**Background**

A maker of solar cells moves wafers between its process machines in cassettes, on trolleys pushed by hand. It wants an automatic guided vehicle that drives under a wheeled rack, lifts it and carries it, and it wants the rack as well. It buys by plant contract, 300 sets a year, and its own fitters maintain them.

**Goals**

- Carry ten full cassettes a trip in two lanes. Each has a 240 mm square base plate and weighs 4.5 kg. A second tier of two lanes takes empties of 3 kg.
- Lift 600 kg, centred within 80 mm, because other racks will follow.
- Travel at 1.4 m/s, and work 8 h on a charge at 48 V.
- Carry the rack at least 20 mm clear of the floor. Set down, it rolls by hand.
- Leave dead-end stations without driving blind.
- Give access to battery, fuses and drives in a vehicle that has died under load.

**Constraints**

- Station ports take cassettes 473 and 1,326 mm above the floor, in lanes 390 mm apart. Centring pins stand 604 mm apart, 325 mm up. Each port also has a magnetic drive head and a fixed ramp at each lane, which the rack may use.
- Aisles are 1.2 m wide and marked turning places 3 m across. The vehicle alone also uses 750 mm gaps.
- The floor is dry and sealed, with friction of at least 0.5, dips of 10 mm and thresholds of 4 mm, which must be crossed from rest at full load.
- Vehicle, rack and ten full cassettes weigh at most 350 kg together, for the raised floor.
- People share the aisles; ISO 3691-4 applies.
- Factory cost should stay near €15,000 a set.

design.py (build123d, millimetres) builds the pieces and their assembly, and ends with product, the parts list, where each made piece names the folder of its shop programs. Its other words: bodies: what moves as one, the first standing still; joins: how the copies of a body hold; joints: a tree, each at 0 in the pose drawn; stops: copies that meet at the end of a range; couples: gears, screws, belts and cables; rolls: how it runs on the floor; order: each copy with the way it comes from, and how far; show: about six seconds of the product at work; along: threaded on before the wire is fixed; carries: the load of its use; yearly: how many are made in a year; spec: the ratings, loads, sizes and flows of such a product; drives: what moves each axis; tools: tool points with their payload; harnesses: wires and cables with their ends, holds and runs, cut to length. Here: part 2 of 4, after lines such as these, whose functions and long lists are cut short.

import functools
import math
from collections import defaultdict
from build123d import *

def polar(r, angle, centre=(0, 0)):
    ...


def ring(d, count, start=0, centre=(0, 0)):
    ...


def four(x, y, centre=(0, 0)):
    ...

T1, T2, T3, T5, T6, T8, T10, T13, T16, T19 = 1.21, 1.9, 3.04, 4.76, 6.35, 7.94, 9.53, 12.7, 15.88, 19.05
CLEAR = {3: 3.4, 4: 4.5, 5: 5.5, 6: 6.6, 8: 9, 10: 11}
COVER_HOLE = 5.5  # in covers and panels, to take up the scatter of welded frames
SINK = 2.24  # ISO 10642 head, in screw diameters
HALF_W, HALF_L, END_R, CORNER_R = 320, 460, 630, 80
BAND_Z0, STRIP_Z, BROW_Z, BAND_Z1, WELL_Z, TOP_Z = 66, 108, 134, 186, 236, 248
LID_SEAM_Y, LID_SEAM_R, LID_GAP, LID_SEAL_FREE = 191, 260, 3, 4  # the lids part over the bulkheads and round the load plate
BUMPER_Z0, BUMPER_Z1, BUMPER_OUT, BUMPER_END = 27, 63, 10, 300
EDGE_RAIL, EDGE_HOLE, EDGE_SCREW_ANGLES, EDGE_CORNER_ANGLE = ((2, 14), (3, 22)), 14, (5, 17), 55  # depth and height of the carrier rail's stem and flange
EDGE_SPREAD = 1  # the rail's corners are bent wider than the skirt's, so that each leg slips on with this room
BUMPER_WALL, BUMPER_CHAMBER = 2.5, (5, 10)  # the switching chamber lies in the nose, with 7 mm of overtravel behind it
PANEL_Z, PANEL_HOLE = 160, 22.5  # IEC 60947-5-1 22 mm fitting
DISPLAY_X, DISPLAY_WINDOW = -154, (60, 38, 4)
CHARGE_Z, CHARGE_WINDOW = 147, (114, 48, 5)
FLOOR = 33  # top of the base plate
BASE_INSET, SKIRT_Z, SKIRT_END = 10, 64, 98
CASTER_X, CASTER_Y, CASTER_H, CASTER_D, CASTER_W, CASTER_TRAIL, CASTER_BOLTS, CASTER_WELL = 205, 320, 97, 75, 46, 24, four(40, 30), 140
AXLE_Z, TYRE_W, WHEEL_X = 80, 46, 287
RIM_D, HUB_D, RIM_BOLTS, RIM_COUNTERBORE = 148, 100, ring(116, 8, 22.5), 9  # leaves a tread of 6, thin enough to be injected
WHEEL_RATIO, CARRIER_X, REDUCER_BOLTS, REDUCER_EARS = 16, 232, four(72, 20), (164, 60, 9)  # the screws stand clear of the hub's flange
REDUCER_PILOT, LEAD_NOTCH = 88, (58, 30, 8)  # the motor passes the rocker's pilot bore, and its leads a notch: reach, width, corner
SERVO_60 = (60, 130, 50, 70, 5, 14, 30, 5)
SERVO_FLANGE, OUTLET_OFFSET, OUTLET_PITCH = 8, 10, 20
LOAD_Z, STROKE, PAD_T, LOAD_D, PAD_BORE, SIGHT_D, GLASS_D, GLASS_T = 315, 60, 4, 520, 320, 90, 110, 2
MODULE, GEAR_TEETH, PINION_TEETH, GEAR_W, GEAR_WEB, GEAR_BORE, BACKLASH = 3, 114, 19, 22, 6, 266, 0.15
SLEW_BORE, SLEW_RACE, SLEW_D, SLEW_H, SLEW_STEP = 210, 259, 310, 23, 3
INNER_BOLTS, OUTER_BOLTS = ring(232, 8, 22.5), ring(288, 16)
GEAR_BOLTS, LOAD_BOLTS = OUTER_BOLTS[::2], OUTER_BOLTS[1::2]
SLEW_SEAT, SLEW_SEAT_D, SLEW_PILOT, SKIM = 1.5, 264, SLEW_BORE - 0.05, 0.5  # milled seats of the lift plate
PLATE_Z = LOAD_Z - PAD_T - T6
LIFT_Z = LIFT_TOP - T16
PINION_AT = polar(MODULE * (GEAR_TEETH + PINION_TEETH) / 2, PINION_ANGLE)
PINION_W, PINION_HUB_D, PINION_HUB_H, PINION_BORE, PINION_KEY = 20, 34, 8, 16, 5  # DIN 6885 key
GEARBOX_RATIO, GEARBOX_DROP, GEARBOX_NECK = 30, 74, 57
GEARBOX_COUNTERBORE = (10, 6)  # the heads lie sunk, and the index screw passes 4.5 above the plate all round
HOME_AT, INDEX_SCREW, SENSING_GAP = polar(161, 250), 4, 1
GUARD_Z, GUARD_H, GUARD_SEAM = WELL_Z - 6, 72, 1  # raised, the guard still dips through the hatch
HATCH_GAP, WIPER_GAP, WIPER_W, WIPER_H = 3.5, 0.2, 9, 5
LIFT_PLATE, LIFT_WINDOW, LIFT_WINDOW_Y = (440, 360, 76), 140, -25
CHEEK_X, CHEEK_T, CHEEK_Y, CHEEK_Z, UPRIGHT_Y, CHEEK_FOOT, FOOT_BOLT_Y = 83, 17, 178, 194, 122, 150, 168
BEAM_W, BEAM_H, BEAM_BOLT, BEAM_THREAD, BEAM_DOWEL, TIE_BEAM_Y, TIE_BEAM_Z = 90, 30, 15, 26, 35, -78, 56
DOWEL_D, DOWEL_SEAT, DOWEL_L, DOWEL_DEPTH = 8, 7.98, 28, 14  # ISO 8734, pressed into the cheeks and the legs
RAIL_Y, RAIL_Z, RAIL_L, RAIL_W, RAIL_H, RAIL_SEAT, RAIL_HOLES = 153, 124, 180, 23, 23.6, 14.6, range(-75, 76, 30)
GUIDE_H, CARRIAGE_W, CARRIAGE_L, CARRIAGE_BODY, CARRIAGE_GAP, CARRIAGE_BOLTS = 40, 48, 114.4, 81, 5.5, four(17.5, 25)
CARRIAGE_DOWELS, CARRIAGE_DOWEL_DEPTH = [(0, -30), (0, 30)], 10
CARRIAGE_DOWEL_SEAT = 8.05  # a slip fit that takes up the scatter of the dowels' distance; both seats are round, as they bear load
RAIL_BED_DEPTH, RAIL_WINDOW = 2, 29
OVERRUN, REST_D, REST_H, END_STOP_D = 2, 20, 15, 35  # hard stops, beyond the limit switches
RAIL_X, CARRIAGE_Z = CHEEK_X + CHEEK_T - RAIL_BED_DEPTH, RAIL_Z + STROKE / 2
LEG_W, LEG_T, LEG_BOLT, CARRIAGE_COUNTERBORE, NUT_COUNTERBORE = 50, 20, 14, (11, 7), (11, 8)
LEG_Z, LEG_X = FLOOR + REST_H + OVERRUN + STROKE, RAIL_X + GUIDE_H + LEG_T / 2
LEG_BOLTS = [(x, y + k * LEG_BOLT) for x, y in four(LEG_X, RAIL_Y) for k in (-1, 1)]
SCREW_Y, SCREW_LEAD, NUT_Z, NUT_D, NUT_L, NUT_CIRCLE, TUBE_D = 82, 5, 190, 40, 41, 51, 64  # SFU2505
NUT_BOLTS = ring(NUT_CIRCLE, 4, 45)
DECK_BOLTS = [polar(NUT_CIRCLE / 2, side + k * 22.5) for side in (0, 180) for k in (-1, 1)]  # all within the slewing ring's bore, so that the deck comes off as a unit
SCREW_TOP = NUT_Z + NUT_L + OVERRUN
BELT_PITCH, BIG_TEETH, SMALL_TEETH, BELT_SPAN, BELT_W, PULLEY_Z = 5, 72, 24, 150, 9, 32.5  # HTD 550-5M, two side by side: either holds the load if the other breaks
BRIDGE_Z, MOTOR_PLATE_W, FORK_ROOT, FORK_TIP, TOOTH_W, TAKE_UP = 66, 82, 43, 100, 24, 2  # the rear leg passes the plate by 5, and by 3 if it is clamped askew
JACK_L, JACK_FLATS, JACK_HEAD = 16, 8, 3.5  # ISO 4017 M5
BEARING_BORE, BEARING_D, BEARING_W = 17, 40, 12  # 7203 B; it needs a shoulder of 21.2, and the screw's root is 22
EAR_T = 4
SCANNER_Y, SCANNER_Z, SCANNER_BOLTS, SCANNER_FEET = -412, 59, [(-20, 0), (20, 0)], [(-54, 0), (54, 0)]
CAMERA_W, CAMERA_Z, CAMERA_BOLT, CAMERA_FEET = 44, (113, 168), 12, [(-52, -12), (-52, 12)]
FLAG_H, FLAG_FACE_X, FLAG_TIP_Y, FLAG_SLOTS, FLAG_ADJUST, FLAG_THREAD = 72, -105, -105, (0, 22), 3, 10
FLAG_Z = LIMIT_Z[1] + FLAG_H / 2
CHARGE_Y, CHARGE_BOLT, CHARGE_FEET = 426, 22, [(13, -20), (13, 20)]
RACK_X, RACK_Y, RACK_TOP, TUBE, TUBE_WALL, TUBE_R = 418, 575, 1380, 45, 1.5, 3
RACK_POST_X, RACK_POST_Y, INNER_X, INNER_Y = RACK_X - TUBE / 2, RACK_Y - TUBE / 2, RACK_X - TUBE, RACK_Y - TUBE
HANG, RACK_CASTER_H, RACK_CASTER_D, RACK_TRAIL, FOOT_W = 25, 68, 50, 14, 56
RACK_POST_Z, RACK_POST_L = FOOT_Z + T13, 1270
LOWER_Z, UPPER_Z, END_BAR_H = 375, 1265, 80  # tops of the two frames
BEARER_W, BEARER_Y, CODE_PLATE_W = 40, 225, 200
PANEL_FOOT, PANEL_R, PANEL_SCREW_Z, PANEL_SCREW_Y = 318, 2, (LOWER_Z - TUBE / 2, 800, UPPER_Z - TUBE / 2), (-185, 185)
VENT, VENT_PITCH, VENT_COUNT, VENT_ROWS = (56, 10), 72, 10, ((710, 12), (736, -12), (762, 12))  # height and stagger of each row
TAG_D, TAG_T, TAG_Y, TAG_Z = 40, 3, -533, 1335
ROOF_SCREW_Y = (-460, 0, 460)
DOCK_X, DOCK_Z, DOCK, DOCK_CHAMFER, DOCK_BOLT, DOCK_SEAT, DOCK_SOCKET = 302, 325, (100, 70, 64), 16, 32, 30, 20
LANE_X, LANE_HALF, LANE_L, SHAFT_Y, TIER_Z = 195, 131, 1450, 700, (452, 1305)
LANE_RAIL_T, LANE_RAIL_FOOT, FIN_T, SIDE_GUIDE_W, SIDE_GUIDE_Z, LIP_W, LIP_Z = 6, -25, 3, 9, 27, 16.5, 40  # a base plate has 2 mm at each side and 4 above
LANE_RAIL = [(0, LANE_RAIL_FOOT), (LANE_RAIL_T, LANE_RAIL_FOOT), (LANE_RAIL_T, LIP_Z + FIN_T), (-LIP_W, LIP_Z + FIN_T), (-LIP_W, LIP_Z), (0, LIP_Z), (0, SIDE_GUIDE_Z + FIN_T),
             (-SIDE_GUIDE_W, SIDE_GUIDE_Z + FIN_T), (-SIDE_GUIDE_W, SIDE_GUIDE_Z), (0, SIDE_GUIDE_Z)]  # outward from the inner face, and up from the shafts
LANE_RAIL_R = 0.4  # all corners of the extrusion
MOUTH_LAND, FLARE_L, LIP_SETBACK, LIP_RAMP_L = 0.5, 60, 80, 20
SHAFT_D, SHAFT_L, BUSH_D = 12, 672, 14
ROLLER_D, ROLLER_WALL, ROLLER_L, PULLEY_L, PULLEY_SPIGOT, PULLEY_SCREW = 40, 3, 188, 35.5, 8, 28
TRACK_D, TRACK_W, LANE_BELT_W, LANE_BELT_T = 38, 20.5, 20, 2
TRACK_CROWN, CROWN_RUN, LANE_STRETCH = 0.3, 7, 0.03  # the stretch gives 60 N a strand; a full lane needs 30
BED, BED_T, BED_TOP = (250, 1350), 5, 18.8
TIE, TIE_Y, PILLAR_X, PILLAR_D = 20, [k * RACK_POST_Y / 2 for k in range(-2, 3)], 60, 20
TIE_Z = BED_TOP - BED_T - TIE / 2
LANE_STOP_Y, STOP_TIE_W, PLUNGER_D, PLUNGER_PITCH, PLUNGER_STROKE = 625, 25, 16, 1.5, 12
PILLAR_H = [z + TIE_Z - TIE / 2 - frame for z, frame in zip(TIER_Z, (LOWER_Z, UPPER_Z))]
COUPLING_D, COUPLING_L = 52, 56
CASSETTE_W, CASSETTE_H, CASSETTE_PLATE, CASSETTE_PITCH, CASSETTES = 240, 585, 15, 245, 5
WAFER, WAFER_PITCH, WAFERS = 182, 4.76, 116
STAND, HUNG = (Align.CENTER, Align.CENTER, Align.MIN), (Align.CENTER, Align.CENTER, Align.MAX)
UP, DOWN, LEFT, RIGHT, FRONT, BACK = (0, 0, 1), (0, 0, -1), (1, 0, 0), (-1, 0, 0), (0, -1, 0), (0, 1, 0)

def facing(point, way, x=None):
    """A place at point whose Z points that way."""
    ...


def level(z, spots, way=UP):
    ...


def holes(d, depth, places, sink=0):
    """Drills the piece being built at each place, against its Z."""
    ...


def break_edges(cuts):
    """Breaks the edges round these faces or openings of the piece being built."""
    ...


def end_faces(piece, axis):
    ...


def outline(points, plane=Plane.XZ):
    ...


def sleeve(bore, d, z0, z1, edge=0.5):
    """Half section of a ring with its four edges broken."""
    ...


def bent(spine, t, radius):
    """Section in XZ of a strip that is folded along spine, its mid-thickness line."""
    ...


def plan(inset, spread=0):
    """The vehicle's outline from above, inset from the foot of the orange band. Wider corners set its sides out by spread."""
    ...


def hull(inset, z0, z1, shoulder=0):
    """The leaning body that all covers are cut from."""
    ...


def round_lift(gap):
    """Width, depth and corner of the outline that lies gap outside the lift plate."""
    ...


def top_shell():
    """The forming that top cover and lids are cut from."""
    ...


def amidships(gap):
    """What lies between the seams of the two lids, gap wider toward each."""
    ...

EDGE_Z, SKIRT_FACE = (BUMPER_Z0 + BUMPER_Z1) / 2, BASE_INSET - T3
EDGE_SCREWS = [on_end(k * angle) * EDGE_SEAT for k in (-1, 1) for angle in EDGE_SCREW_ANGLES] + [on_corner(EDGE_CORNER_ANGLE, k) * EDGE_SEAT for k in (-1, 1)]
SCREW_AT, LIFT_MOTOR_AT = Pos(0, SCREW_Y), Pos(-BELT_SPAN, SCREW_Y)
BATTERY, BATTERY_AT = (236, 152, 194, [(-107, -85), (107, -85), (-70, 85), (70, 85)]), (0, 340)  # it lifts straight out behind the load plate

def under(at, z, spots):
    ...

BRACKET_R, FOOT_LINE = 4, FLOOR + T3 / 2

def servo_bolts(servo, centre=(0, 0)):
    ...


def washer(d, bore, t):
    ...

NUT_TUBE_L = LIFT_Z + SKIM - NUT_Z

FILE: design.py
def make_nut_tube():
    with BuildPart() as tube:
        revolve(sleeve(NUT_D, TUBE_D, 0, NUT_TUBE_L), Axis.Z)
        holes(6, 15, level(NUT_TUBE_L, DECK_BOLTS) + level(0, NUT_BOLTS, DOWN))
    return tube.part


LEG_FOOT, LEG_TOP, LEG_THREAD = LEG_Z - CARRIAGE_Z, LIFT_Z + SKIM - CARRIAGE_Z, 24
FLAG_THREADS = [facing((-LEG_W / 2, FLAG_Z + up - CARRIAGE_Z, LEG_T / 2), RIGHT) for up in FLAG_SLOTS]


def make_lift_leg():
    """About the middle of its carriage, which bears on z = 0."""
    with BuildPart() as leg:
        with Locations((0, LEG_FOOT)):
            Box(LEG_W, LEG_TOP - LEG_FOOT, LEG_T, align=(Align.CENTER, Align.MIN, Align.MIN))
        holes(CLEAR[6], LEG_T, level(LEG_T, CARRIAGE_BOLTS))
        holes(*CARRIAGE_COUNTERBORE, level(LEG_T, CARRIAGE_BOLTS))
        holes(DOWEL_SEAT, LEG_T, level(LEG_T, CARRIAGE_DOWELS), DOWEL_SEAT + 1)
        holes(4, FLAG_THREAD, FLAG_THREADS)
        holes(10, LEG_THREAD, [facing((k * LEG_BOLT, LEG_TOP, LEG_T / 2), BACK) for k in (-1, 1)])
    return leg.part


FLAG_AT = Pos(0, LEG_W / 2 - RAIL_Y, FLAG_Z) * Rot(-90, 0, 0)
FLAG_SPINE = [(-LEG_X - LEG_T / 2, T3 / 2), (FLAG_FACE_X - T3 / 2, T3 / 2), (FLAG_FACE_X - T3 / 2, FLAG_TIP_Y + RAIL_Y - LEG_W / 2)]
FLAG_BOLTS = [(-LEG_X, -up) for up in FLAG_SLOTS]


def make_limit_flag():
    """Its slots set it on the right front leg. Its lower edge covers the down switch at the bottom of the stroke, and uncovers the up switch at the top."""
    with BuildPart() as flag:
        extrude(bent(FLAG_SPINE, T3, BRACKET_R), FLAG_H / 2, both=True)
        with BuildSketch():
            with Locations(*FLAG_BOLTS):
                SlotCenterToCenter(2 * FLAG_ADJUST, CLEAR[4], rotation=90)
        extrude(amount=T3, mode=Mode.SUBTRACT)
    return flag.part


def make_lift_rest():
    with BuildPart() as rest:
        Cylinder(REST_D / 2, REST_H, align=STAND)
    return rest.part


def make_end_stop():
    """Caps the ball screw, so that the nut cannot run off it."""
    with BuildPart() as stop:
        Cylinder(END_STOP_D / 2, T8, align=STAND)
        holes(CLEAR[8], T8, [Pos(0, 0, T8)], SINK * 8)
    return stop.part


LEG_SEAT_W, LEG_SEAT_Y, NUT_SEAT_D = 40, 140, TUBE_D + 2
GUARD_SCREWS = [facing((i * LIFT_PLATE[0] / 2, y, T16 / 2), (i, 0, 0)) for i, y in four(1, 20)] + [facing((x, j * LIFT_PLATE[1] / 2, T16 / 2), (0, j, 0)) for x, j in four(80, 1)]


def make_lift_plate():
    with BuildPart() as plate:
        with BuildSketch():
            RectangleRounded(*LIFT_PLATE)
            with Locations((0, LIFT_WINDOW_Y)):
                Circle(LIFT_WINDOW / 2, mode=Mode.SUBTRACT)
            with Locations((0, SCREW_Y)):
                Circle(END_STOP_D / 2 + 1, mode=Mode.SUBTRACT)
            with Locations(*four(RAIL_X + RAIL_H / 2, RAIL_Y)):  # the tips of the rails
                RectangleRounded(RAIL_WINDOW, RAIL_WINDOW, 5, mode=Mode.SUBTRACT)
        extrude(amount=T16)
        with BuildSketch(Plane.XY.offset(T16)):  # seat and pilot of the slewing ring
            Circle(SLEW_SEAT_D / 2)
            Circle(SLEW_PILOT / 2, mode=Mode.SUBTRACT)
        extrude(amount=-SLEW_SEAT, mode=Mode.SUBTRACT)
        with BuildSketch():  # seats of the legs and the nut tube
            with Locations(*four(LEG_X, LIFT_PLATE[1] / 2)):
                SlotCenterToCenter(LIFT_PLATE[1] - 2 * LEG_SEAT_Y, LEG_SEAT_W, rotation=90)
            with Locations((0, SCREW_Y)):
                Circle(NUT_SEAT_D / 2)
        extrude(amount=SKIM, mode=Mode.SUBTRACT)
        holes(SERVO_60[2], T16, level(T16, [PINION_AT]))
        holes(CLEAR[5], T16, level(T16, servo_bolts(SERVO_60, PINION_AT)))
        holes(*GEARBOX_COUNTERBORE, level(T16, servo_bolts(SERVO_60, PINION_AT)))
        holes(CLEAR[10], T16, level(T16, LEG_BOLTS))
        holes(CLEAR[6], T16, under(SCREW_AT, T16, DECK_BOLTS))
        holes(*NUT_COUNTERBORE, under(SCREW_AT, T16, DECK_BOLTS))
        holes(6, T16, level(T16, INNER_BOLTS))
        holes(8, T16, level(T16, [HOME_AT]))
        holes(3, 7, GUARD_SCREWS)
    return plate.part


# ---------------------------------------------------------------- turntable

def gear_outline(teeth):
    """Involute teeth of 20 degrees, the first on +X."""
    pitch, pressure = MODULE * teeth / 2, math.radians(20)
    base, root, tip = pitch * math.cos(pressure), pitch - 1.25 * MODULE, pitch + MODULE
    involute = lambda a: math.tan(a) - a
    half = lambda r: math.degrees((math.pi * MODULE / 2 - BACKLASH) / (2 * pitch) + involute(pressure) - involute(math.acos(min(1, base / r))))
    foot = max(base, pitch - 0.9 * MODULE)
    flank = [(r, half(r)) for r in (foot, (foot + tip) / 2, tip)]
    heel = half(foot) + math.degrees(0.15 * MODULE / root)
    edges = []
    for k in range(teeth):
        a = 360 * k / teeth
        for side in (-1, 1):
            edges += [Edge.make_line(polar(root, a + side * heel), polar(foot, a + side * half(foot))), Edge.make_three_point_arc(*(polar(r, a + side * h) for r, h in flank))]
        edges += [Edge.make_three_point_arc(*(polar(tip, a + side * half(tip)) for side in (-1, 0, 1))), Edge.make_line(polar(root, a + heel), polar(root, a + 360 / teeth - heel))]
    return Face(Wire(edges))


def key_top(shaft, key):
    return shaft / 2 + 0.4 * key


def keyed_bore(shaft, key, z0, z1):
    """Cuts a bore with a DIN 6885 keyway on +X."""
    with Locations((0, 0, z0)):
        Cylinder(shaft / 2, z1 - z0, align=STAND, mode=Mode.SUBTRACT)
        Box(key_top(shaft, key) + 0.3, key, z1 - z0, align=(Align.MIN, Align.CENTER, Align.MIN), mode=Mode.SUBTRACT)


def make_ring_gear():
    with BuildPart() as gear:
        extrude(gear_outline(GEAR_TEETH), GEAR_W, dir=UP)
        holes(GEAR_BORE, GEAR_W, [Pos(0, 0, GEAR_W)])
        holes(SLEW_D, GEAR_W - GEAR_WEB, [facing((0, 0, 0), DOWN)], SLEW_D + 1)
        holes(CLEAR[6], GEAR_WEB, level(GEAR_W, GEAR_BOLTS), SINK * 6)
        holes(CLEAR[6], GEAR_WEB, level(GEAR_W, LOAD_BOLTS))
        holes(INDEX_SCREW, 10, level(0, [HOME_AT], DOWN))  # the home switch sees this screw's head
    return gear.part


PINION_SCREW = facing((0, -PINION_HUB_D / 2, PINION_HUB_H / 2), FRONT)


def make_pinion():
    with BuildPart() as pinion:
        Cylinder(PINION_HUB_D / 2, PINION_HUB_H, align=STAND)
        extrude(Pos(0, 0, PINION_HUB_H) * gear_outline(PINION_TEETH), PINION_W, dir=UP)
        keyed_bore(PINION_BORE, PINION_KEY, 0, PINION_HUB_H + PINION_W)
        holes(PINION_BORE, 1, [facing((0, 0, 0), DOWN)], PINION_BORE + 1)
        holes(4, PINION_HUB_D / 2, [PINION_SCREW])
    return pinion.part


GUARD_HOLES = [Pos(0, 0, LIFT_Z - GUARD_Z) * at * Pos(0, 0, T3) for at in GUARD_SCREWS]


def make_gear_guard():
    """A hoop round the lift plate that keeps fingers from the teeth above it and closes the hatch below it; its seam lies on -X."""
    with BuildPart() as guard:
        with BuildSketch():
            RectangleRounded(*round_lift(T3))
            RectangleRounded(*LIFT_PLATE, mode=Mode.SUBTRACT)
            Rectangle(LIFT_PLATE[0], GUARD_SEAM, align=(Align.MAX, Align.CENTER), mode=Mode.SUBTRACT)
        extrude(amount=GUARD_H)
        holes(CLEAR[3], T3, GUARD_HOLES, SINK * 3)
    return guard.part


def make_load_plate():
    with BuildPart() as plate:
        add(washer(LOAD_D, SIGHT_D, T6))
        holes(CLEAR[6], T6, level(T6, LOAD_BOLTS), SINK * 6)
    return plate.part


def make_sight_glass():
    """The rack camera's window; it keeps spills and fingers out of the turntable."""
    with BuildPart() as glass:
        Cylinder(GLASS_D / 2, GLASS_T, align=STAND)
    return glass.part


def make_load_pad():
    return washer(LOAD_D - 6, PAD_BORE, PAD_T)


# ---------------------------------------------------------------- rack

PILOT = 3.3  # for ST4.2 screws


def box_tube(w, h, length, d=0, depth=0, places=()):
    """A tube about the X axis, w along Y and h along Z."""
    with BuildPart() as tube:
        with BuildSketch(Plane.YZ):
            RectangleRounded(w, h, TUBE_R)
            RectangleRounded(w - 2 * TUBE_WALL, h - 2 * TUBE_WALL, TUBE_R - TUBE_WALL, mode=Mode.SUBTRACT)
        extrude(amount=length / 2, both=True)
        if places:
            holes(d, depth, places)
    return tube.part


def make_rack_post():
    return box_tube(TUBE, TUBE, RACK_POST_L, PILOT, TUBE_WALL, level(TUBE / 2, [(z - RACK_POST_Z - RACK_POST_L / 2, 0) for z in PANEL_SCREW_Z]))


SIDE_RAIL_PILOTS = [facing((y, -TUBE / 2, 0), FRONT) for y in PANEL_SCREW_Y]


def make_lower_rail():
    return box_tube(TUBE, TUBE, 2 * INNER_Y, PILOT, TUBE_WALL, SIDE_RAIL_PILOTS)


def make_upper_rail():
    return box_tube(TUBE, TUBE, 2 * INNER_Y, PILOT, TUBE_WALL, SIDE_RAIL_PILOTS + level(TUBE / 2, [(y, 0) for y in ROOF_SCREW_Y]))


def make_top_bar():
    return box_tube(TUBE, TUBE, 2 * INNER_X)


def make_end_bar():
    with BuildPart() as bar:
        add(box_tube(TUBE, END_BAR_H, 2 * INNER_X, PILLAR_D, TUBE, [facing((i * DOCK_X + j * DOCK_BOLT, -TUBE / 2, DOCK_Z - LOWER_Z + END_BAR_H / 2), FRONT) for i, j in four(1, 1)]))
        break_edges(end_faces(bar, Axis.X))
    return bar.part


def make_bearer():
    return box_tube(BEARER_W, LOWER_Z - LOAD_Z, 2 * INNER_X)


def make_side_bearer():
    return box_tube(BEARER_W, LOWER_Z - LOAD_Z, 2 * BEARER_Y - BEARER_W)


def plain_sheet(width, length, t, d=0, spots=(), sink=0):
    with BuildPart() as sheet:
        with BuildSketch():
            RectangleRounded(width, length, 4)
        extrude(amount=t)
        if spots:
            holes(d, t, level(t, spots), sink)
    return sheet.part


def make_code_plate():
    return plain_sheet(CODE_PLATE_W, 2 * BEARER_Y - BEARER_W, T1)


def make_foot_plate():
    return plain_sheet(FOOT_W, FOOT_W, T13, 10, [(0, 0)])


ROOF_SCREWS = [(k * RACK_POST_X, y) for k in (-1, 1) for y in ROOF_SCREW_Y]


def make_roof():
    return plain_sheet(2 * RACK_X - 6, 2 * INNER_Y - 8, T1, COVER_HOLE, ROOF_SCREWS)


PANEL_SPINE = [(T2 / 2, PANEL_FOOT), (T2 / 2, RACK_TOP - T2 / 2), (-TUBE, RACK_TOP - T2 / 2)]
PANEL_SCREWS = [facing((T2, y, z), LEFT) for ys, zs in (((-RACK_POST_Y, RACK_POST_Y), PANEL_SCREW_Z), (PANEL_SCREW_Y, PANEL_SCREW_Z[::2])) for y in ys for z in zs]


def make_side_panel(deburred=True):
    """Lies on x = 0; its top flange closes the posts."""
    with BuildPart() as panel:
        extrude(bent(PANEL_SPINE, T2, PANEL_R), RACK_Y, both=True)
        rim = [*end_faces(panel, Axis.Y), panel.faces().sort_by(Axis.Z)[0], panel.faces().sort_by(Axis.X)[0]]
        with BuildSketch(Plane.YZ):
            with Locations(*((y, z) for z, y in VENT_ROWS)):
                with GridLocations(VENT_PITCH, 0, VENT_COUNT, 1):
                    SlotOverall(*VENT)
        extrude(amount=T2, mode=Mode.SUBTRACT)
        if deburred:
            break_edges(rim + [vent for face in panel.faces() for vent in face.inner_wires()])
        holes(COVER_HOLE, T2, PANEL_SCREWS)
    return panel.part


DOCK_BOLTS, DOCK_COUNTERBORE, DOCK_LEAD = [(-DOCK_BOLT, 0), (DOCK_BOLT, 0)], 14, 4.5


def make_docking_block():
    """The station's centring pin enters its socket."""
    with BuildPart() as block:
        with BuildSketch() as shape:
            with Locations((0, LOWER_Z - END_BAR_H - DOCK_Z)):  # level with the end bar, to clear the vehicle under a standing rack
                Rectangle(*DOCK[:2], align=(Align.CENTER, Align.MIN))
            chamfer(shape.vertices().group_by(Axis.Y)[-1], DOCK_CHAMFER)
            fillet(shape.vertices(), 6)
        extrude(amount=DOCK[2])
        holes(DOCK_SOCKET, DOCK[2] - DOCK_SEAT, [Pos(0, 0, DOCK[2])], DOCK_SOCKET + 2 * DOCK_LEAD)
        holes(CLEAR[6], DOCK[2], level(DOCK[2], DOCK_BOLTS))
        holes(DOCK_COUNTERBORE, DOCK[2] - DOCK_SEAT, level(DOCK[2], DOCK_BOLTS))
    return block.part


PILLAR_THREAD = 18


def pillar(height):
    with BuildPart() as post:
        Cylinder(PILLAR_D / 2, height, align=STAND)
        chamfer(post.edges().sort_by(Axis.Z)[-1], 0.5)
        holes(6, PILLAR_THREAD, [Pos(0, 0, height)])
    return post.part


def make_tall_pillar():
    return pillar(PILLAR_H[0])


def make_short_pillar():
    return pillar(PILLAR_H[1])


def make_dock_boss():
    """Welded through the end bar, so that the block's screws don't crush the tube."""
    return pillar(TUBE)


def lane_rail_section():
    with BuildSketch(mode=Mode.PRIVATE) as profile:
        add(outline(LANE_RAIL, Plane.XY))
        fillet(profile.vertices(), LANE_RAIL_R)
    return profile.sketch


def make_lane_rail():
    """Along X, its outer face toward +Y; the lower fin guides the cassettes, and the lip reaches over their base plates so that they cannot tip."""
    with BuildPart() as rail:
        extrude(Plane.YZ * lane_rail_section(), LANE_L / 2, both=True)
        break_edges(end_faces(rail, Axis.X))
        for k in (-1, 1):
            end, flare, nose, heel = (k * (LANE_L / 2 - back) for back in (0, FLARE_L, LIP_SETBACK, LIP_SETBACK + LIP_RAMP_L))
            top = LIP_Z + FIN_T
            extrude(outline([(end, -MOUTH_LAND), (flare, -SIDE_GUIDE_W), (end, -SIDE_GUIDE_W)], Plane.XY.offset(SIDE_GUIDE_Z)), FIN_T, dir=UP, mode=Mode.SUBTRACT)
            extrude(outline([(end, LIP_Z), (end, top), (nose, top), (nose, top - MOUTH_LAND), (heel, LIP_Z)], Plane.XZ.offset(MOUTH_LAND)), LIP_W, dir=FRONT, mode=Mode.SUBTRACT)
        holes(BUSH_D, LANE_RAIL_T, [facing((k * SHAFT_Y, 0, 0), FRONT) for k in (-1, 1)], BUSH_D + 1)
        holes(CLEAR[6], LANE_RAIL_T, [facing((y, 0, TIE_Z), FRONT) for y in (*TIE_Y, -LANE_STOP_Y, LANE_STOP_Y)])
    return rail.part


def cross_tie(width, d, spots):
    with BuildPart() as tie:
        Box(2 * LANE_HALF, width, TIE)
        holes(6, 18, [facing((LANE_HALF, 0, 0), LEFT), facing((-LANE_HALF, 0, 0), RIGHT)])
        holes(d, TIE, level(TIE / 2, spots))
    return tie.part


def make_lane_tie():
    return cross_tie(TIE, CLEAR[6], [(-PILLAR_X, 0), (PILLAR_X, 0)])


def make_stop_tie():
    return cross_tie(STOP_TIE_W, PLUNGER_D, [(0, 0)])


def make_lane_bed():
    with BuildPart() as bed:
        add(plain_sheet(*BED, BED_T, CLEAR[6], [(k * PILLAR_X, y) for k in (-1, 1) for y in TIE_Y], SINK * 6))
        holes(PLUNGER_D + 2, BED_T, level(BED_T, [(0, -LANE_STOP_Y), (0, LANE_STOP_Y)]))
    return bed.part


def make_lane_shaft():
    with BuildPart() as shaft:
        Cylinder(SHAFT_D / 2, SHAFT_L)
        chamfer(shaft.edges().filter_by(GeomType.CIRCLE), 1)
    return shaft.part


PULLEY_BORE, PULLEY_SPIGOT_D = SHAFT_D + 0.03, ROLLER_D - 2 * ROLLER_WALL - 0.3
TRACK = [(TRACK_D / 2 - TRACK_CROWN, 0), (TRACK_D / 2, CROWN_RUN), (TRACK_D / 2, TRACK_W - CROWN_RUN), (TRACK_D / 2 - TRACK_CROWN, TRACK_W)]  # the crown centres the belt


def make_lane_pulley():
    a, b, c = PULLEY_BORE / 2, PULLEY_SPIGOT_D / 2, ROLLER_D / 2
    with BuildPart() as pulley:
        revolve(outline([(a, 0.5 - PULLEY_SPIGOT), (a + 0.5, -PULLEY_SPIGOT), (b - 1, -PULLEY_SPIGOT), (b, 1 - PULLEY_SPIGOT), (b, 0), *TRACK,
                         (c, TRACK_W), (c, PULLEY_L - 0.5), (c - 0.5, PULLEY_L), (a + 0.5, PULLEY_L), (a, PULLEY_L - 0.5)]), Axis.Z)
        holes(5, c, [facing((c, 0, PULLEY_SCREW), LEFT)])
    return pulley.part


def make_lane_roller():
    return washer(ROLLER_D, ROLLER_D - 2 * ROLLER_WALL, ROLLER_L)


# ---------------------------------------------------------------- fasteners

KEY_SIZE = {"ISO4762": {3: 2.5, 4: 3, 5: 4, 6: 5, 8: 6, 10: 8}, "ISO7380": {4: 2.5, 5: 3, 6: 4}, "ISO10642": {3: 2, 5: 3, 6: 4, 8: 5}, "ISO4026": {4: 2, 5: 2.5}}
WASHERS = {4: (9, 4.3, 0.8), 6: (12, 6.4, 1.6)}  # ISO 7089
HEAVY_WASHER = (23, 8.4, 4)  # DIN 6340


def make_screw(standard, d, length):
    r = d / 2
    with BuildPart() as screw:
        revolve(outline([(0, 0), (r, 0), (r, 0.12 * d - length), (0.38 * d, -length), (0, -length)]), Axis.Z)
        top = {"ISO4762": d, "ISO7380": 0.55 * d}.get(standard, 0)
        if standard == "ISO4762":
            Cylinder({3: 5.5, 4: 7, 5: 8.5, 6: 10, 8: 13, 10: 16}[d] / 2, top, align=STAND)
        elif standard == "ISO7380":
            rim = {4: 7.6, 5: 9.5, 6: 10.5}[d] / 2
            revolve(outline([(0, 0), (rim, 0), (rim, 0.15 * top), (0.8 * rim, 0.6 * top), (0.42 * rim, top), (0, top)]), Axis.Z)
        elif standard == "ISO10642":
            Cone(r, SINK * r, (SINK - 1) * r, align=HUNG)
        with BuildSketch(Plane.XY.offset(top)):
            RegularPolygon(KEY_SIZE[standard][d] / 2, 6, major_radius=False)
        extrude(amount=-0.45 * d, mode=Mode.SUBTRACT)
    return screw.part


def make_jack_screw():
    with BuildPart() as screw:
        Cylinder(2.5, JACK_L, align=HUNG)
        chamfer(screw.edges().sort_by(Axis.Z)[0], 0.6)
        with BuildSketch():
            RegularPolygon(JACK_FLATS / 2, 6, major_radius=False)
        extrude(amount=JACK_HEAD)
    return screw.part


def make_sheet_screw():
    with BuildPart() as screw:
        revolve(outline([(0, -9.5), (0.4, -9.5), (2.1, -6.1), (2.1, 0), (4, 0), (4, 2), (2.6, 3.5), (0, 3.5)]), Axis.Z)
        with Locations(Pos(0, 0, 3.5), Pos(0, 0, 3.5) * Rot(0, 0, 90)):
            Box(4, 0.9, 1.9, align=HUNG, mode=Mode.SUBTRACT)
    return screw.part


def make_nut(d, flats, height):
    with BuildPart() as nut:
        with BuildSketch():
            RegularPolygon(flats / 2, 6, major_radius=False)
            Circle(d / 2, mode=Mode.SUBTRACT)
        extrude(amount=height)
    return nut.part


def make_standoff(d, flats, height, stud):
    with BuildPart() as standoff:
        with BuildSketch():
            RegularPolygon(flats / 2, 6, major_radius=False)
        extrude(amount=height)
        Cylinder(d / 2, stud, align=HUNG)
        holes(d, 2 * d, [Pos(0, 0, height)])
    return standoff.part


def make_dowel():
    with BuildPart() as dowel:
        Cylinder(DOWEL_D / 2 + 0.007, DOWEL_L, align=HUNG)
        chamfer(dowel.edges().filter_by(GeomType.CIRCLE), 0.6)
    return dowel.part


# ---------------------------------------------------------------- bought drive parts, to catalogue sizes

def keyed_shaft(shaft, key, z0, z1):
    """Adds a shaft end with its key on +X."""
    with Locations((0, 0, z0)):
        Cylinder(shaft / 2 - 0.01, z1 - z0, align=STAND)
    with Locations((0, 0, z0 + 2)):
        Box(key_top(shaft, key), key - 0.04, z1 - z0 - 4, align=(Align.MIN, Align.CENTER, Align.MIN))


def make_servo(servo):
    """The flange bears on z = 0, and the leads leave toward +X."""
    frame, length, pilot, _, bolt, shaft, _, _ = servo
    with BuildPart() as motor:
        with BuildSketch():
            RectangleRounded(frame, frame, 4)
        extrude(amount=-length)
        with Locations(*level(-SERVO_FLANGE, four(frame / 2, frame / 2))):
            Box(0.36 * frame, 0.36 * frame, length, align=HUNG, mode=Mode.SUBTRACT)
        for z in (-0.58 * length, -0.82 * length):  # joints between stator, brake and encoder
            with BuildSketch(Plane.XY.offset(z)):
                Rectangle(frame + 2, frame + 2)
                Rectangle(frame - 2, frame - 2, mode=Mode.SUBTRACT)
            extrude(amount=1, mode=Mode.SUBTRACT)
        with Locations((frame / 2, OUTLET_OFFSET, -frame - OUTLET_PITCH / 2)):
            Box(16, 18, 38)
        Cylinder(pilot / 2 - 0.015, 3, align=STAND)
        holes(CLEAR[bolt], SERVO_FLANGE, level(0, servo_bolts(servo)))
        holes(shaft + 1.1, length - 6, [Pos(0, 0, 3)])
        holes(frame / 2 + 1, 0.45 * length + 1, [Pos(0, 0, -13.5)])
    return motor.part

def make_rotor(servo):
    frame, length, _, _, _, shaft, reach, key = servo
    with BuildPart() as rotor:
        with Locations((0, 0, 4)):
            Cylinder(shaft / 2 + 0.5, length - 6, align=HUNG)
        with Locations((0, 0, -14)):
            Cylinder(frame / 4, 0.45 * length, align=HUNG)
        keyed_shaft(shaft, key, 4, reach)
    return rotor.part


HUB_FLANGE = WHEEL_X - TYRE_W / 2 - CARRIER_X - T13  # the rim's seat, from the carrier's face


REDUCER_THREADS = level(-T13, servo_bolts(SERVO_60), DOWN)


def make_reducer_housing():
    """Its flange bears on z = 0; the pilot behind it is the adapter for a 60 mm servo."""
    a, b = SERVO_60[2] / 2, REDUCER_PILOT / 2 - 0.015
    with BuildPart() as housing:
        revolve(outline([(0, -5), (a, -5), (a, 0.5 - T13), (a + 0.5, -T13), (b - 1, -T13), (b, 1 - T13), (b, 0), (50, 0), (50, 9), (40, 9), (40, 22), (44, 22), (44, 40), (40, 40), (40, 51), (0, 51)]), Axis.Z)
        with BuildSketch():
            RectangleRounded(*REDUCER_EARS[:2], 10)
        extrude(amount=REDUCER_EARS[2])
        holes(28.1, 56, [Pos(0, 0, 51)])
        holes(CLEAR[8], REDUCER_EARS[2], level(REDUCER_EARS[2], REDUCER_BOLTS))
        holes(5, 14, REDUCER_THREADS)
    return housing.part


def make_reducer_hub():
    r = HUB_D / 2 - 0.025
    with BuildPart() as hub:
        revolve(outline([(40.05, 10), (65, 10), (65, HUB_FLANGE), (r, HUB_FLANGE), (r, 61), (r - 1, 62), (38, 62), (37, 64), (13, 64), (12, 67), (0, 67), (0, 52),
                         (40.05, 52), (40.05, 40.05), (44.05, 40.05), (44.05, 21.95), (40.05, 21.95)]), Axis.Z)
        holes(5, HUB_FLANGE - 10, level(HUB_FLANGE, RIM_BOLTS))
        holes(5, 2, level(64, ring(50, 8)))
    return hub.part


def make_reducer_sun():
    with BuildPart() as sun:
        with Locations((0, 0, -4)):
            Cylinder(14, 55.5, align=STAND)
        keyed_bore(SERVO_60[5], SERVO_60[7], -4, SERVO_60[6] - T13)
    return sun.part


def make_flanged_bush(shaft, d, length, flange_d, flange_t):
    a, b = shaft / 2 + 0.03, d / 2 + 0.04
    with BuildPart() as bush:
        revolve(outline([(a, -flange_t), (flange_d / 2, -flange_t), (flange_d / 2, 0), (b, 0), (b, length - 0.4), (b - 0.4, length), (a, length)]), Axis.Z)
    return bush.part


def rail_section(play):
    w = RAIL_W / 2 + play
    half = [(w, 0), (w, 9), (w - 3.5, 12.5), (w - 3.5, 15), (w, 18.5), (w, RAIL_H + play)]
    return outline(half + [(-x, z) for x, z in half[::-1]])


def make_guide_rail():
    with BuildPart() as rail:
        extrude(rail_section(0), RAIL_L / 2, both=True)
        holes(7, RAIL_H, level(RAIL_H, [(0, y) for y in RAIL_HOLES]))
        holes(11, RAIL_H - RAIL_SEAT, level(RAIL_H, [(0, y) for y in RAIL_HOLES]))
    return rail.part


def make_carriage():
    with BuildPart() as carriage:
        with Locations((0, 0, CARRIAGE_GAP)):
            Box(CARRIAGE_W, CARRIAGE_BODY, GUIDE_H - CARRIAGE_GAP, align=STAND)
            Box(CARRIAGE_W - 2, CARRIAGE_L, GUIDE_H - CARRIAGE_GAP - 1, align=STAND)
        extrude(rail_section(0.04), CARRIAGE_L, both=True, mode=Mode.SUBTRACT)
        holes(6, 8, level(GUIDE_H, CARRIAGE_BOLTS))
        holes(CARRIAGE_DOWEL_SEAT, CARRIAGE_DOWEL_DEPTH, level(GUIDE_H, CARRIAGE_DOWELS))
    return carriage.part


JOURNAL_Z, SCREW_END_D, SCREW_KEY, LOCK_NUT_H = BRIDGE_Z + BEAM_H - 2 * BEARING_W, 12, 4, 13
PULLEY_W = 2 * BELT_W + 3  # a flange of 1 parts the belts, and each has 0.5 at either side


def make_ball_screw():
    with BuildPart() as screw:
        with Locations((0, 0, SCREW_TOP)):
            Cylinder(12.5, SCREW_TOP - BRIDGE_Z - BEAM_H, align=HUNG)
            Cylinder(BEARING_BORE / 2, SCREW_TOP - PULLEY_Z - PULLEY_W, align=HUNG)
        chamfer(screw.edges().filter_by(GeomType.CIRCLE).sort_by(Axis.Z)[-1], 1)
        keyed_shaft(SCREW_END_D, SCREW_KEY, PULLEY_Z, PULLEY_Z + PULLEY_W)
        holes(8, 16, [Pos(0, 0, SCREW_TOP)])
    return screw.part


def make_ball_nut():
    with BuildPart() as nut:
        revolve(outline([(12.55, -10), (31, -10), (31, 0), (NUT_D / 2 - 0.02, 0), (NUT_D / 2 - 0.02, NUT_L - 1), (NUT_D / 2 - 1, NUT_L), (12.55, NUT_L)]), Axis.Z)
        holes(CLEAR[6], 10, level(0, NUT_BOLTS))
    return nut.part


def make_bearing_ring(bore, d):
    with BuildPart() as race:
        revolve(sleeve(bore, d, 0, BEARING_W, 0.8), Axis.Z)
    return race.part


def tip_radius(teeth):
    return teeth * BELT_PITCH / (2 * math.pi) - 0.57


def make_toothed_pulley(teeth, shaft, key, flanged):
    r = tip_radius(teeth)
    with BuildPart() as pulley:
        with BuildSketch():
            Circle(r)
            with PolarLocations(r - 0.6, teeth):
                Circle(1.55, mode=Mode.SUBTRACT)
        extrude(amount=PULLEY_W)
        if flanged:
            with Locations((0, 0, -0.5), (0, 0, PULLEY_W / 2), (0, 0, PULLEY_W + 0.5)):
                Cylinder(r + 3, 1)
        keyed_bore(shaft, key, -1, PULLEY_W + 1)
        holes(5, r + 3, [facing((0, -r - 3, PULLEY_W / 2), FRONT)])  # through the middle flange too
    return pulley.part


def belt_loop(r0, r1, span):
    """The outline round two wheels, at the origin and at x = -span."""
    a = 90 + math.degrees(math.asin((r0 - r1) / span))
    with BuildSketch(mode=Mode.PRIVATE) as sketch:
        with BuildLine():
            ThreePointArc(polar(r0, -a), (r0, 0), polar(r0, a))
            Line(polar(r0, a), polar(r1, a, (-span, 0)))
            ThreePointArc(polar(r1, a, (-span, 0)), (-span - r1, 0), polar(r1, -a, (-span, 0)))
            Line(polar(r1, -a, (-span, 0)), polar(r0, -a))
        make_face()
    return sketch.sketch


def make_belt(r0, r1, span, width, t):
    with BuildPart() as belt:
        extrude(belt_loop(r0 + t, r1 + t, span), width / 2, both=True)
        extrude(belt_loop(r0, r1, span), width / 2, both=True, mode=Mode.SUBTRACT)
    return belt.part


def make_slewing_inner():
    r = SLEW_RACE / 2 - 0.05
    with BuildPart() as race:
        revolve(outline([(SLEW_BORE / 2, 0), (r, 0), (r, 8), (r + 5, 13), (r, 18), (r, SLEW_H), (SLEW_BORE / 2, SLEW_H)]), Axis.Z)
        holes(CLEAR[6], SLEW_H, level(SLEW_H, INNER_BOLTS))
    return race.part


def make_slewing_outer():
    r, rim, top = SLEW_RACE / 2 + 0.05, SLEW_D / 2 - 0.012, SLEW_STEP + SLEW_H
    with BuildPart() as race:
        revolve(outline([(r, SLEW_STEP), (rim, SLEW_STEP), (rim, top - 1), (rim - 1, top), (r, top), (r, 18), (r + 5, 13), (r, 8)]), Axis.Z)
        holes(6, 16, level(top, OUTER_BOLTS))
    return race.part


GEARBOX_INPUT = facing((-GEARBOX_NECK, 0, -GEARBOX_DROP), LEFT, FRONT)  # the motor's flange
GEARBOX_THREADS = level(0, servo_bolts(SERVO_60)) + [GEARBOX_INPUT * at for at in level(0, servo_bolts(SERVO_60), DOWN)]


def make_gearbox_housing():
    with BuildPart() as housing:
        with BuildSketch():
            RectangleRounded(62, 62, 4)
        extrude(amount=-14)
        Cylinder(30, GEARBOX_DROP, align=HUNG)
        with BuildSketch(Plane(GEARBOX_INPUT)):
            RectangleRounded(62, 62, 4)
        extrude(amount=GEARBOX_NECK + 31)
        Cylinder(SERVO_60[2] / 2 - 0.015, 4, align=STAND)
        chamfer(housing.edges().sort_by(Axis.Z)[-1], 0.8)
        holes(5, 11, GEARBOX_THREADS)
        holes(22.1, GEARBOX_DROP + 19, [Pos(0, 0, 4)])
        holes(44.1, 24.2, [Pos(0, 0, -13.9)])
        holes(SERVO_60[2], 4, [GEARBOX_INPUT * Rot(180, 0, 0)])
        holes(26.1, GEARBOX_NECK, [GEARBOX_INPUT * Rot(180, 0, 0)])
    return housing.part


def make_gearbox_output():
    with BuildPart() as shaft:
        with Locations((0, 0, T16 + 1)):
            Cylinder(11, T16 + GEARBOX_DROP + 15, align=HUNG)
        with Locations((0, 0, -14)):
            Cylinder(22, 24, align=HUNG)
        keyed_shaft(PINION_BORE, PINION_KEY, T16 + 1, T16 + PINION_HUB_H + PINION_W)
    return shaft.part


def make_gearbox_input():
    with BuildPart() as coupling:
        with Locations((0, 0, 4)):
            Cylinder(13, GEARBOX_NECK - 15.5, align=STAND)
        keyed_bore(SERVO_60[5], SERVO_60[7], 4, SERVO_60[6])
    return coupling.part


# ---------------------------------------------------------------- casters; each part but the wheel about the middle of the mounting face

def make_caster_plate():
    with BuildPart() as plate:
        with BuildSketch():
            RectangleRounded(100, 85, 8)
        extrude(amount=-4)
        revolve(outline([(0, 0), (31, 0), (31, -8), (6, -8), (6, -14.1), (10, -14.1), (10, -16), (0, -16)]), Axis.Z)
        holes(CLEAR[8], 4, level(0, CASTER_BOLTS))
    return plate.part


def make_caster_stem():
    with BuildPart() as stem:
        revolve(outline([(0, 15), (5, 15), (5, 0), (12, 0), (22, -3), (22, -8), (6, -8), (6, -14.1), (10, -14.1), (10, -16), (0, -16)]), Axis.Z)
    return stem.part


def make_caster_fork(height, d, width, trail, race, leg, pin):
    axle = d / 2 - height
    with BuildPart() as fork:
        extrude(outline([(-0.6 * race, -12), (0.65 * race, -12), (trail + pin + 1, axle), (trail + 5, axle - pin), (trail - 6, axle - pin)], Plane.YZ), width / 2 + leg, both=True)
        Box(width + 1, 4 * d, 2 * height, mode=Mode.SUBTRACT)
        revolve(sleeve(12.1, 2 * race, -14.05, -8.05), Axis.Z)
        with Locations(facing((0, trail, axle), LEFT)):
            Cylinder(pin / 2, width + 2 * leg + 4)
    return fork.part


def make_caster_wheel(d, width, pin):
    with BuildPart() as wheel:
        Cylinder(d / 2, width)
        fillet(wheel.edges().filter_by(GeomType.CIRCLE), 4)
        for k in (-1, 1):
            revolve(sleeve(pin + 10, 0.7 * d, k * width / 2 - 3, k * width / 2 + 3), Axis.Z, mode=Mode.SUBTRACT)
        holes(pin + 0.1, width, [Pos(0, 0, width / 2)])
    return wheel.part


# ---------------------------------------------------------------- bought electrics

# Sockets of each unit: the middle of the mouth, and the way the plug comes out
BATTERY_RECESS = (50, 36, 24)  # for the charging plug
DRIVE_SOCKETS = {"encoder 1": ((-56, 33, 9), BACK), "motor 1": ((-33, 33, 10), BACK), "encoder 2": ((33, 33, 9), BACK), "motor 2": ((54, 33, 10), BACK),
                 "supply": ((-45, 10, 34), UP), "bus": ((0, -15, 34), UP), "sto": ((30, -15, 34), UP), "axes": ((0, 14, 34), UP)}
SAFETY_SOCKETS = {name: ((x, y, 38), UP) for x, names in ((-12, ("front edge", "front stop", "right sto", "right axes", "relays")), (12, ("left sto", "rear inputs", "rear stop", "left axes", "bus")))
                  for name, y in zip(names, range(-26, 39, 16))} | {"scanner": ((0, -42, 38), UP)}
COMPUTER_SOCKETS = {"scanner data": ((-64, -34, 14), RIGHT), "floor camera": ((-64, -12, 14), RIGHT), "rack camera": ((-64, -12, 34), RIGHT), "bus": ((20, 0, 50), UP), "battery": ((-45, 25, 50), UP)}
BATTERY_SOCKETS = {"output": ((-120, -12, 184), RIGHT), "charge": ((0, BATTERY[1] / 2 - BATTERY_RECESS[1] + 2, 182), BACK), "data": ((120, -30, 175), LEFT)}
CHOPPER_SOCKETS = {"lead": ((-55, 0, 46), UP)}
CONVERTER_SOCKETS = {"input": ((12, -14, 28), UP), "output": ((-14, 10, 28), UP)}
CONTACTOR_SOCKETS = {"poles": ((0, -8, 48), UP), "coil": ((0, 12, 48), UP)}
SOUNDER_SOCKETS = {"lead": ((0, 34, 22), BACK)}
AERIALS = [(-20, -32), (-10, 34)]


def sockets(table):
    with Locations(*(facing(*socket) for socket in table.values())):
        Box(18, 12, 3, align=HUNG)


def make_case(case, table, fins=0, threads=()):
    """A cased unit on a flange with fixing holes."""
    width, depth, height, fixings = case
    with BuildPart() as unit:
        with BuildSketch():
            RectangleRounded(max(width, 2 * max(x for x, _ in fixings) + 10), max(depth, 2 * max(y for _, y in fixings) + 10), 3)
        extrude(amount=EAR_T)
        with BuildSketch():
            RectangleRounded(width, depth, 3)
        extrude(amount=height)
        if fins:
            with Locations((0, 0, height)):
                with GridLocations(width / (fins + 1), 0, fins, 1):
                    Box(3, depth, 1, align=HUNG, mode=Mode.SUBTRACT)
        sockets(table)
        holes(CLEAR[4], EAR_T, level(EAR_T, fixings))
        if threads:
            with Locations(*level(height, threads)):
                Cylinder(6, 2, align=HUNG)
            holes(6, 7, level(height, threads))
    return unit.part


def make_aerial():
    with BuildPart() as aerial:
        revolve(outline([(0, -5), (3, -5), (3, 0), (5, 0), (5, 12), (4, 56), (2.5, 58), (0, 58)]), Axis.Z)
    return aerial.part


BATTERY_EAR = 5


def make_battery():
    width, depth, height, fixings = BATTERY
    with BuildPart() as pack:
        with BuildSketch():
            RectangleRounded(width, depth, 8)
        extrude(amount=height)
        with BuildSketch():
            with Locations(*fixings):
                RectangleRounded(22, 22, 3)
        extrude(amount=BATTERY_EAR)
        extrude(bent([(-55, height - 1), (-55, height + 13), (55, height + 13), (55, height - 1)], 3, 6), 9, both=True)  # carrying strap
        with Locations((0, depth / 2, height)):
            Box(*BATTERY_RECESS, align=(Align.CENTER, Align.MAX, Align.MAX), mode=Mode.SUBTRACT)
        sockets(BATTERY_SOCKETS)
        holes(CLEAR[6], BATTERY_EAR, level(BATTERY_EAR, fixings))
    return pack.part


SCANNER_SOCKETS = {"safety": ((-14, 32, 16), BACK), "data": ((14, 32, 12), BACK)}


def make_scanner():
    with BuildPart() as scanner:
        with BuildSketch():
            RectangleRounded(60, 60, 6)
        extrude(amount=46)
        revolve(outline([(0, 46), (28, 46), (24, 78), (26, 78), (26, 84), (24, 86), (0, 86)]), Axis.Z)
        sockets(SCANNER_SOCKETS)
        holes(4, 8, level(0, SCANNER_BOLTS, DOWN))
    return scanner.part


CAMERA_THREADS = [facing((-CAMERA_W / 2, k * CAMERA_BOLT, 0), RIGHT) for k in (-1, 1)]
CAMERA_SOCKETS = {"data": ((CAMERA_W / 2 + 2, 0, 0), LEFT)}


def make_camera():
    """Looks along Z through a ring of lamps."""
    with BuildPart() as camera:
        Box(CAMERA_W, CAMERA_W, 36)
        fillet(camera.edges().filter_by(Axis.Z), 4)
        revolve(outline([(0, 18), (21, 18), (21, 30), (13, 30), (11, 24), (8, 24), (8, 29), (0, 30)]), Axis.Z)
        holes(4, 1, level(30, ring(34, 8)))
        sockets(CAMERA_SOCKETS)
        holes(4, 8, CAMERA_THREADS)
    return camera.part


LIMIT_NOSE = -FLAG_FACE_X - SENSING_GAP - CHEEK_X
HOME_NOSE, HOME_TAIL, LIMIT_TAIL = PLATE_Z - GEAR_W - INDEX_SCREW - SENSING_GAP - LIFT_Z, 50, 16


def make_proximity_switch(nose, tail):
    """An M8 x 1 barrel whose lock nut bears on z = 0."""
    with BuildPart() as switch:
        with Locations((0, 0, nose)):
            Cylinder(4, nose + tail, align=HUNG)
        with BuildSketch():
            RegularPolygon(6.5, 6, major_radius=False)
        extrude(amount=-4)
    return switch.part


def make_charge_contacts():
    """Bears on x = 0; two copper plates in an insulating block."""
    with BuildPart() as block:
        with BuildSketch(Plane.YZ):
            RectangleRounded(CHARGE_WINDOW[0] - 4, CHARGE_WINDOW[1] - 4, 4)
        extrude(amount=28)
        with Locations((28, -27, 0), (28, 27, 0)):
            Box(4, 40, 30)
        holes(5, 10, [facing((0, k * CHARGE_BOLT, 0), RIGHT) for k in (-1, 1)])
    return block.part


def edge_strip(inset, depth, height, end, spread=0):
    """A strip round the nose at the bumper's height, from inset outward."""
    with BuildPart(mode=Mode.PRIVATE) as strip:
        with BuildSketch(Plane.XY.offset(EDGE_Z)):
            add(plan(inset - depth, spread))
            add(plan(inset, spread), mode=Mode.SUBTRACT)
        extrude(amount=height / 2, both=True)
        split(bisect_by=Plane.XZ.offset(end))
    return strip.part


def make_bumper_rail():
    stem, flange = EDGE_RAIL
    with BuildPart() as rail:
        add(edge_strip(SKIRT_FACE, *stem, BUMPER_END + BUMPER_WALL, EDGE_SPREAD))
        add(edge_strip(SKIRT_FACE - stem[0], *flange, BUMPER_END + BUMPER_WALL, EDGE_SPREAD))
        holes(4, stem[0] + flange[0] + 2, [at * Pos(0, 0, 1) for at in EDGE_SCREWS])
    return rail.part


def bumper_bulge(inset, back):
    with BuildPart(mode=Mode.PRIVATE) as bulge:
        extrude(Pos(0, 0, BUMPER_Z0 + inset) * plan(inset - BUMPER_OUT), BUMPER_Z1 - BUMPER_Z0 - 2 * inset, dir=UP)
        fillet(bulge.edges().filter_by(Plane.XY), BUMPER_OUT - inset)
        extrude(plan(back), SKIRT_Z, dir=UP, mode=Mode.SUBTRACT)
        split(bisect_by=Plane.XZ.offset(BUMPER_END + inset))
    return bulge.part


def make_bumper():
    """A hollow profile with sealed ends; its lips hook behind the rail's flange."""
    stem, (depth, height) = EDGE_RAIL[0], BUMPER_CHAMBER
    with BuildPart() as bumper:
        add(bumper_bulge(0, SKIRT_FACE))
        add(bumper_bulge(BUMPER_WALL, SKIRT_FACE - stem[0]), mode=Mode.SUBTRACT)
        add(edge_strip(SKIRT_FACE + 1, stem[0] + 2, stem[1], BUMPER_END + BUMPER_WALL), mode=Mode.SUBTRACT)
        add(edge_strip(depth - BUMPER_OUT, depth - 1, height, BUMPER_END + 1))
    return bumper.part


def make_hatch_wiper():
    """Stands on the rim of the hatch, wipes the guard and keeps spills in the well."""
    with BuildPart() as wiper:
        with BuildSketch():
            RectangleRounded(*round_lift(T3 + WIPER_GAP + WIPER_W))
            RectangleRounded(*round_lift(T3 + WIPER_GAP), mode=Mode.SUBTRACT)
        extrude(amount=WIPER_H)
    return wiper.part


def make_lid_seal():
    """Stuck on the top cover's edge; drawn free, and the lid squeezes it by a quarter."""
    with BuildPart() as seal:
        add(top_shell())
        extrude(amidships(LID_SEAL_FREE), LOAD_Z, dir=UP, mode=Mode.INTERSECT)
        extrude(amidships(0), LOAD_Z, dir=UP, mode=Mode.SUBTRACT)
        split(bisect_by=Plane.XZ)
    return seal.part


DISPLAY_BACK = 410


def make_display():
    """A module whose glass and gasket lie on the brow."""
    width, height, corner = DISPLAY_WINDOW
    with BuildPart() as display:
        with BuildSketch(Plane.XZ.offset(DISPLAY_BACK)):
            with Locations((DISPLAY_X, PANEL_Z)):
                RectangleRounded(width + 8, height + 8, corner)
        extrude(amount=HALF_L - DISPLAY_BACK)
        add(hull(0, BROW_Z, BAND_Z1), mode=Mode.SUBTRACT)
        with BuildSketch(Plane.XZ.offset(DISPLAY_BACK)):
            with Locations((DISPLAY_X, PANEL_Z)):
                RectangleRounded(width - 1, height - 1, corner)
        extrude(amount=HALF_L - DISPLAY_BACK)
        add(hull(-2, BROW_Z, BAND_Z1), mode=Mode.INTERSECT)
    return display.part


BUTTON_DEPTH, PANEL_NUT_D, PANEL_NUT_H = 30, 28, 5
STOP_HEAD, LAMP_HEAD, RESET_HEAD = [(14, 10), (9, 10), (9, 16), (15, 16), (15, 21), (11, 24), (0, 25)], [(14, 1), (11, 2.5), (0, 3.5)], [(14, 2), (10, 3), (9, 3), (9, 2), (0, 2)]


def make_panel_fitting(head):
    with BuildPart() as fitting:
        revolve(outline([(0, -BUTTON_DEPTH), (10, -BUTTON_DEPTH), (10, -14), (11, -14), (11, 0), (14, 0), *head]), Axis.Z)
    return fitting.part


def make_main_switch():
    """Comes from behind the panel; its shoulder bears on z = 0."""
    with BuildPart() as switch:
        revolve(outline([(0, -BUTTON_DEPTH), (19, -BUTTON_DEPTH), (19, -2), (14, -2), (14, 0), (11, 0), (11, 10), (0, 10)]), Axis.Z)
        with Locations((0, 0, 10)):
            Box(19, 5, 7, align=STAND)
    return switch.part


def make_drag_strap():
    with BuildPart() as strap:
        extrude(bent([(-10, -1), (14, -1), (44, T8 - FLOOR + 1), (64, T8 - FLOOR + 1)], 2, 6), 10, both=True)
        holes(CLEAR[5], 2, [Location()])
    return strap.part


def make_grommet():
    r = EDGE_HOLE / 2
    with BuildPart() as grommet:
        revolve(outline([(r - 1.5, 0.2), (r, 0.2), (r, T3), (r + 2.5, T3), (r + 2.5, T3 + 2), (r - 1.5, T3 + 2)]), Axis.Z)
    return grommet.part


MOUNT_H = 6


def make_tie_mount():
    with BuildPart() as mount:
        Box(19, 19, 2, align=STAND)
        Box(8, 12, MOUNT_H, align=STAND)
        with Locations((0, 0, 2)):
            Box(8, 6, 2, align=STAND, mode=Mode.SUBTRACT)
    return mount.part


# ---------------------------------------------------------------- bought parts of the lanes, and the load

PLUNGER_L, PLUNGER_HEX, PLUNGER_PIN, PLUNGER_STEM, PLUNGER_FLOOR = TIE + BED_T, 8, 10, 6, 5


def make_stop_body():
    with BuildPart() as body:
        with BuildSketch():
            RegularPolygon(9.5, 6, major_radius=False)
        extrude(amount=-PLUNGER_HEX)
        Cylinder(PLUNGER_D / 2, PLUNGER_L, align=STAND)
        holes(PLUNGER_PIN + 0.06, PLUNGER_L - PLUNGER_FLOOR, [Pos(0, 0, PLUNGER_L)])
        holes(PLUNGER_STEM + 0.06, PLUNGER_L + PLUNGER_HEX, [Pos(0, 0, PLUNGER_L)])
    return body.part


def make_stop_pin():
    """Its spring holds it up in the cassettes' way; a forked ramp on the station pulls the knob down as the rack docks."""
    a, b, shoulder, top, foot = PLUNGER_PIN / 2, PLUNGER_STEM / 2, PLUNGER_FLOOR + PLUNGER_STROKE, PLUNGER_L + PLUNGER_STROKE, -PLUNGER_HEX
    with BuildPart() as pin:
        revolve(outline([(0, top), (a - 1, top), (a, top - 1), (a, shoulder), (b, shoulder), (b, foot), (8, foot), (8, foot - 13), (15, foot - 15), (15, foot - 19), (10, foot - 22), (0, foot - 22)]), Axis.Z)
    return pin.part


def make_rack_tag():
    """A disc with a raised rim, by which the stations know the rack; a type for mounting on metal, read from outside."""
    with BuildPart() as tag:
        Cylinder(TAG_D / 2, TAG_T, align=STAND)
        chamfer(tag.edges().sort_by(Axis.Z)[-1], 1)
        holes(TAG_D - 8, 0.6, [Pos(0, 0, TAG_T)])
        holes(5, TAG_T, [Pos(0, 0, TAG_T)])
    return tag.part


def make_coupling_wheel():
    with BuildPart() as wheel:
        revolve(sleeve(PULLEY_BORE, COUPLING_D, -COUPLING_L / 2, COUPLING_L / 2, 1), Axis.Z)
        holes(5, COUPLING_D / 2, [facing((COUPLING_D / 2, 0, 0), LEFT)])
    return wheel.part


def make_cassette():
    """Two end plates, two rods and a slat at each side, and two rods behind; open toward -Y."""
    edge = WAFER / 2
    with BuildPart() as cassette:
        with BuildSketch(Plane.XY, Plane.XY.offset(CASSETTE_H - CASSETTE_PLATE)):
            RectangleRounded(CASSETTE_W, CASSETTE_W, 12)
        extrude(amount=CASSETTE_PLATE)
        with BuildSketch():
            with Locations(*four(edge + 10, 72), (-50, edge + 10), (50, edge + 10)):
                Circle(10)
            with Locations((-edge - 6, 0), (edge + 6, 0)):
                RectangleRounded(12, 62, 4)
        extrude(amount=CASSETTE_H)
        holes(30, 6, [Pos(0, 0, CASSETTE_H), facing((0, 0, 0), DOWN)])  # locating holes
        holes(10, 6, level(CASSETTE_H, ring(120, 3, 90)) + level(0, ring(120, 3, 90), DOWN))
    return cassette.part


def make_wafers():
    height = CASSETTE_H - 2 * CASSETTE_PLATE
    with BuildPart() as pack:
        Box(WAFER - 6, WAFER - 6, height, align=STAND)
        with Locations(*((0, 0, height / 2 + WAFER_PITCH * (k - (WAFERS - 1) / 2)) for k in range(WAFERS))):
            Box(WAFER, WAFER, 0.2)
    return pack.part


# ---------------------------------------------------------------- where each copy goes, in the order of assembly
# Cap screws are class 12.9. Every machine screw is set with medium threadlocker.

PLACES, BODIES, JOINTS, JOINS, COUPLES, DRIVES, STOPS, ORDER = defaultdict(list), defaultdict(list), [], [], [], [], [], []
SCREWS, MOUNTS, BENCH = {}, defaultdict(list), [ORDER]
SCREW_KINDS = {"Cap": "ISO4762", "Button": "ISO7380", "Countersunk": "ISO10642", "Set": "ISO4026"}


def point(at, local=(0, 0, 0)):
    return [round(v, 3) for v in (at * Pos(*local)).position]


def heading(at, local=UP):
    return [round(v, 5) + 0.0 for v in (at * Pos(*local)).position - at.position]


def place_of(copy):
    piece, _, number = copy.rpartition("-")
    return PLACES[piece][int(number) - 1]


def copies(piece, places, body="chassis"):
    names = [f"{piece}-{len(PLACES[piece]) + k + 1}" for k in range(len(places))]
    PLACES[piece] += places
    BODIES[body] += names
    return names


def put(names, way=UP, travel=250, **how):
    BENCH[-1].append({"put": names, **(how or {"from": list(way), "travel": travel})})
    return names


def fit(piece, places, body="chassis", way=UP, travel=250, **how):
    return put(copies(piece, places, body), way, travel, **how)


def insert(piece, places, body="chassis", travel=60, local=UP):
    """Copies that each come along an axis of their own."""
    names, ways = copies(piece, places, body), defaultdict(list)
    for name, at in zip(names, places):
        ways[tuple(heading(at, local))].append(name)
    for way, some in ways.items():
        put(some, way, travel)
    return names


def screws(kind, d, length, places, body="chassis", sunk=12):
    name = f"{kind} screw M{d}x{length}"
    SCREWS[name] = (SCREW_KINDS[kind], d, length)
    return insert(name, places, body, length + (50 if kind == "Set" else sunk))


def screws_on_washers(kind, d, length, places, body="chassis"):
    insert(f"Washer M{d}", places, body)
    return screws(kind, d, length, [at * Pos(0, 0, WASHERS[d][2]) for at in places], body)


def begin():
    """Starts a sub-assembly, which done() ends."""
    BENCH.append([])


def done(name):
    steps = BENCH.pop()
    BENCH[-1].append({"group": name, "steps": steps})
    return ["@" + name]


def join(some, others, how):
    JOINS.extend([a, b, how] for a in some for b in others)


def joint(name, kind, on, at, axis, **more):
    JOINTS.append({"name": name, "type": kind, "on": on, "moves": name, "at": list(at), "axis": list(axis), **more})
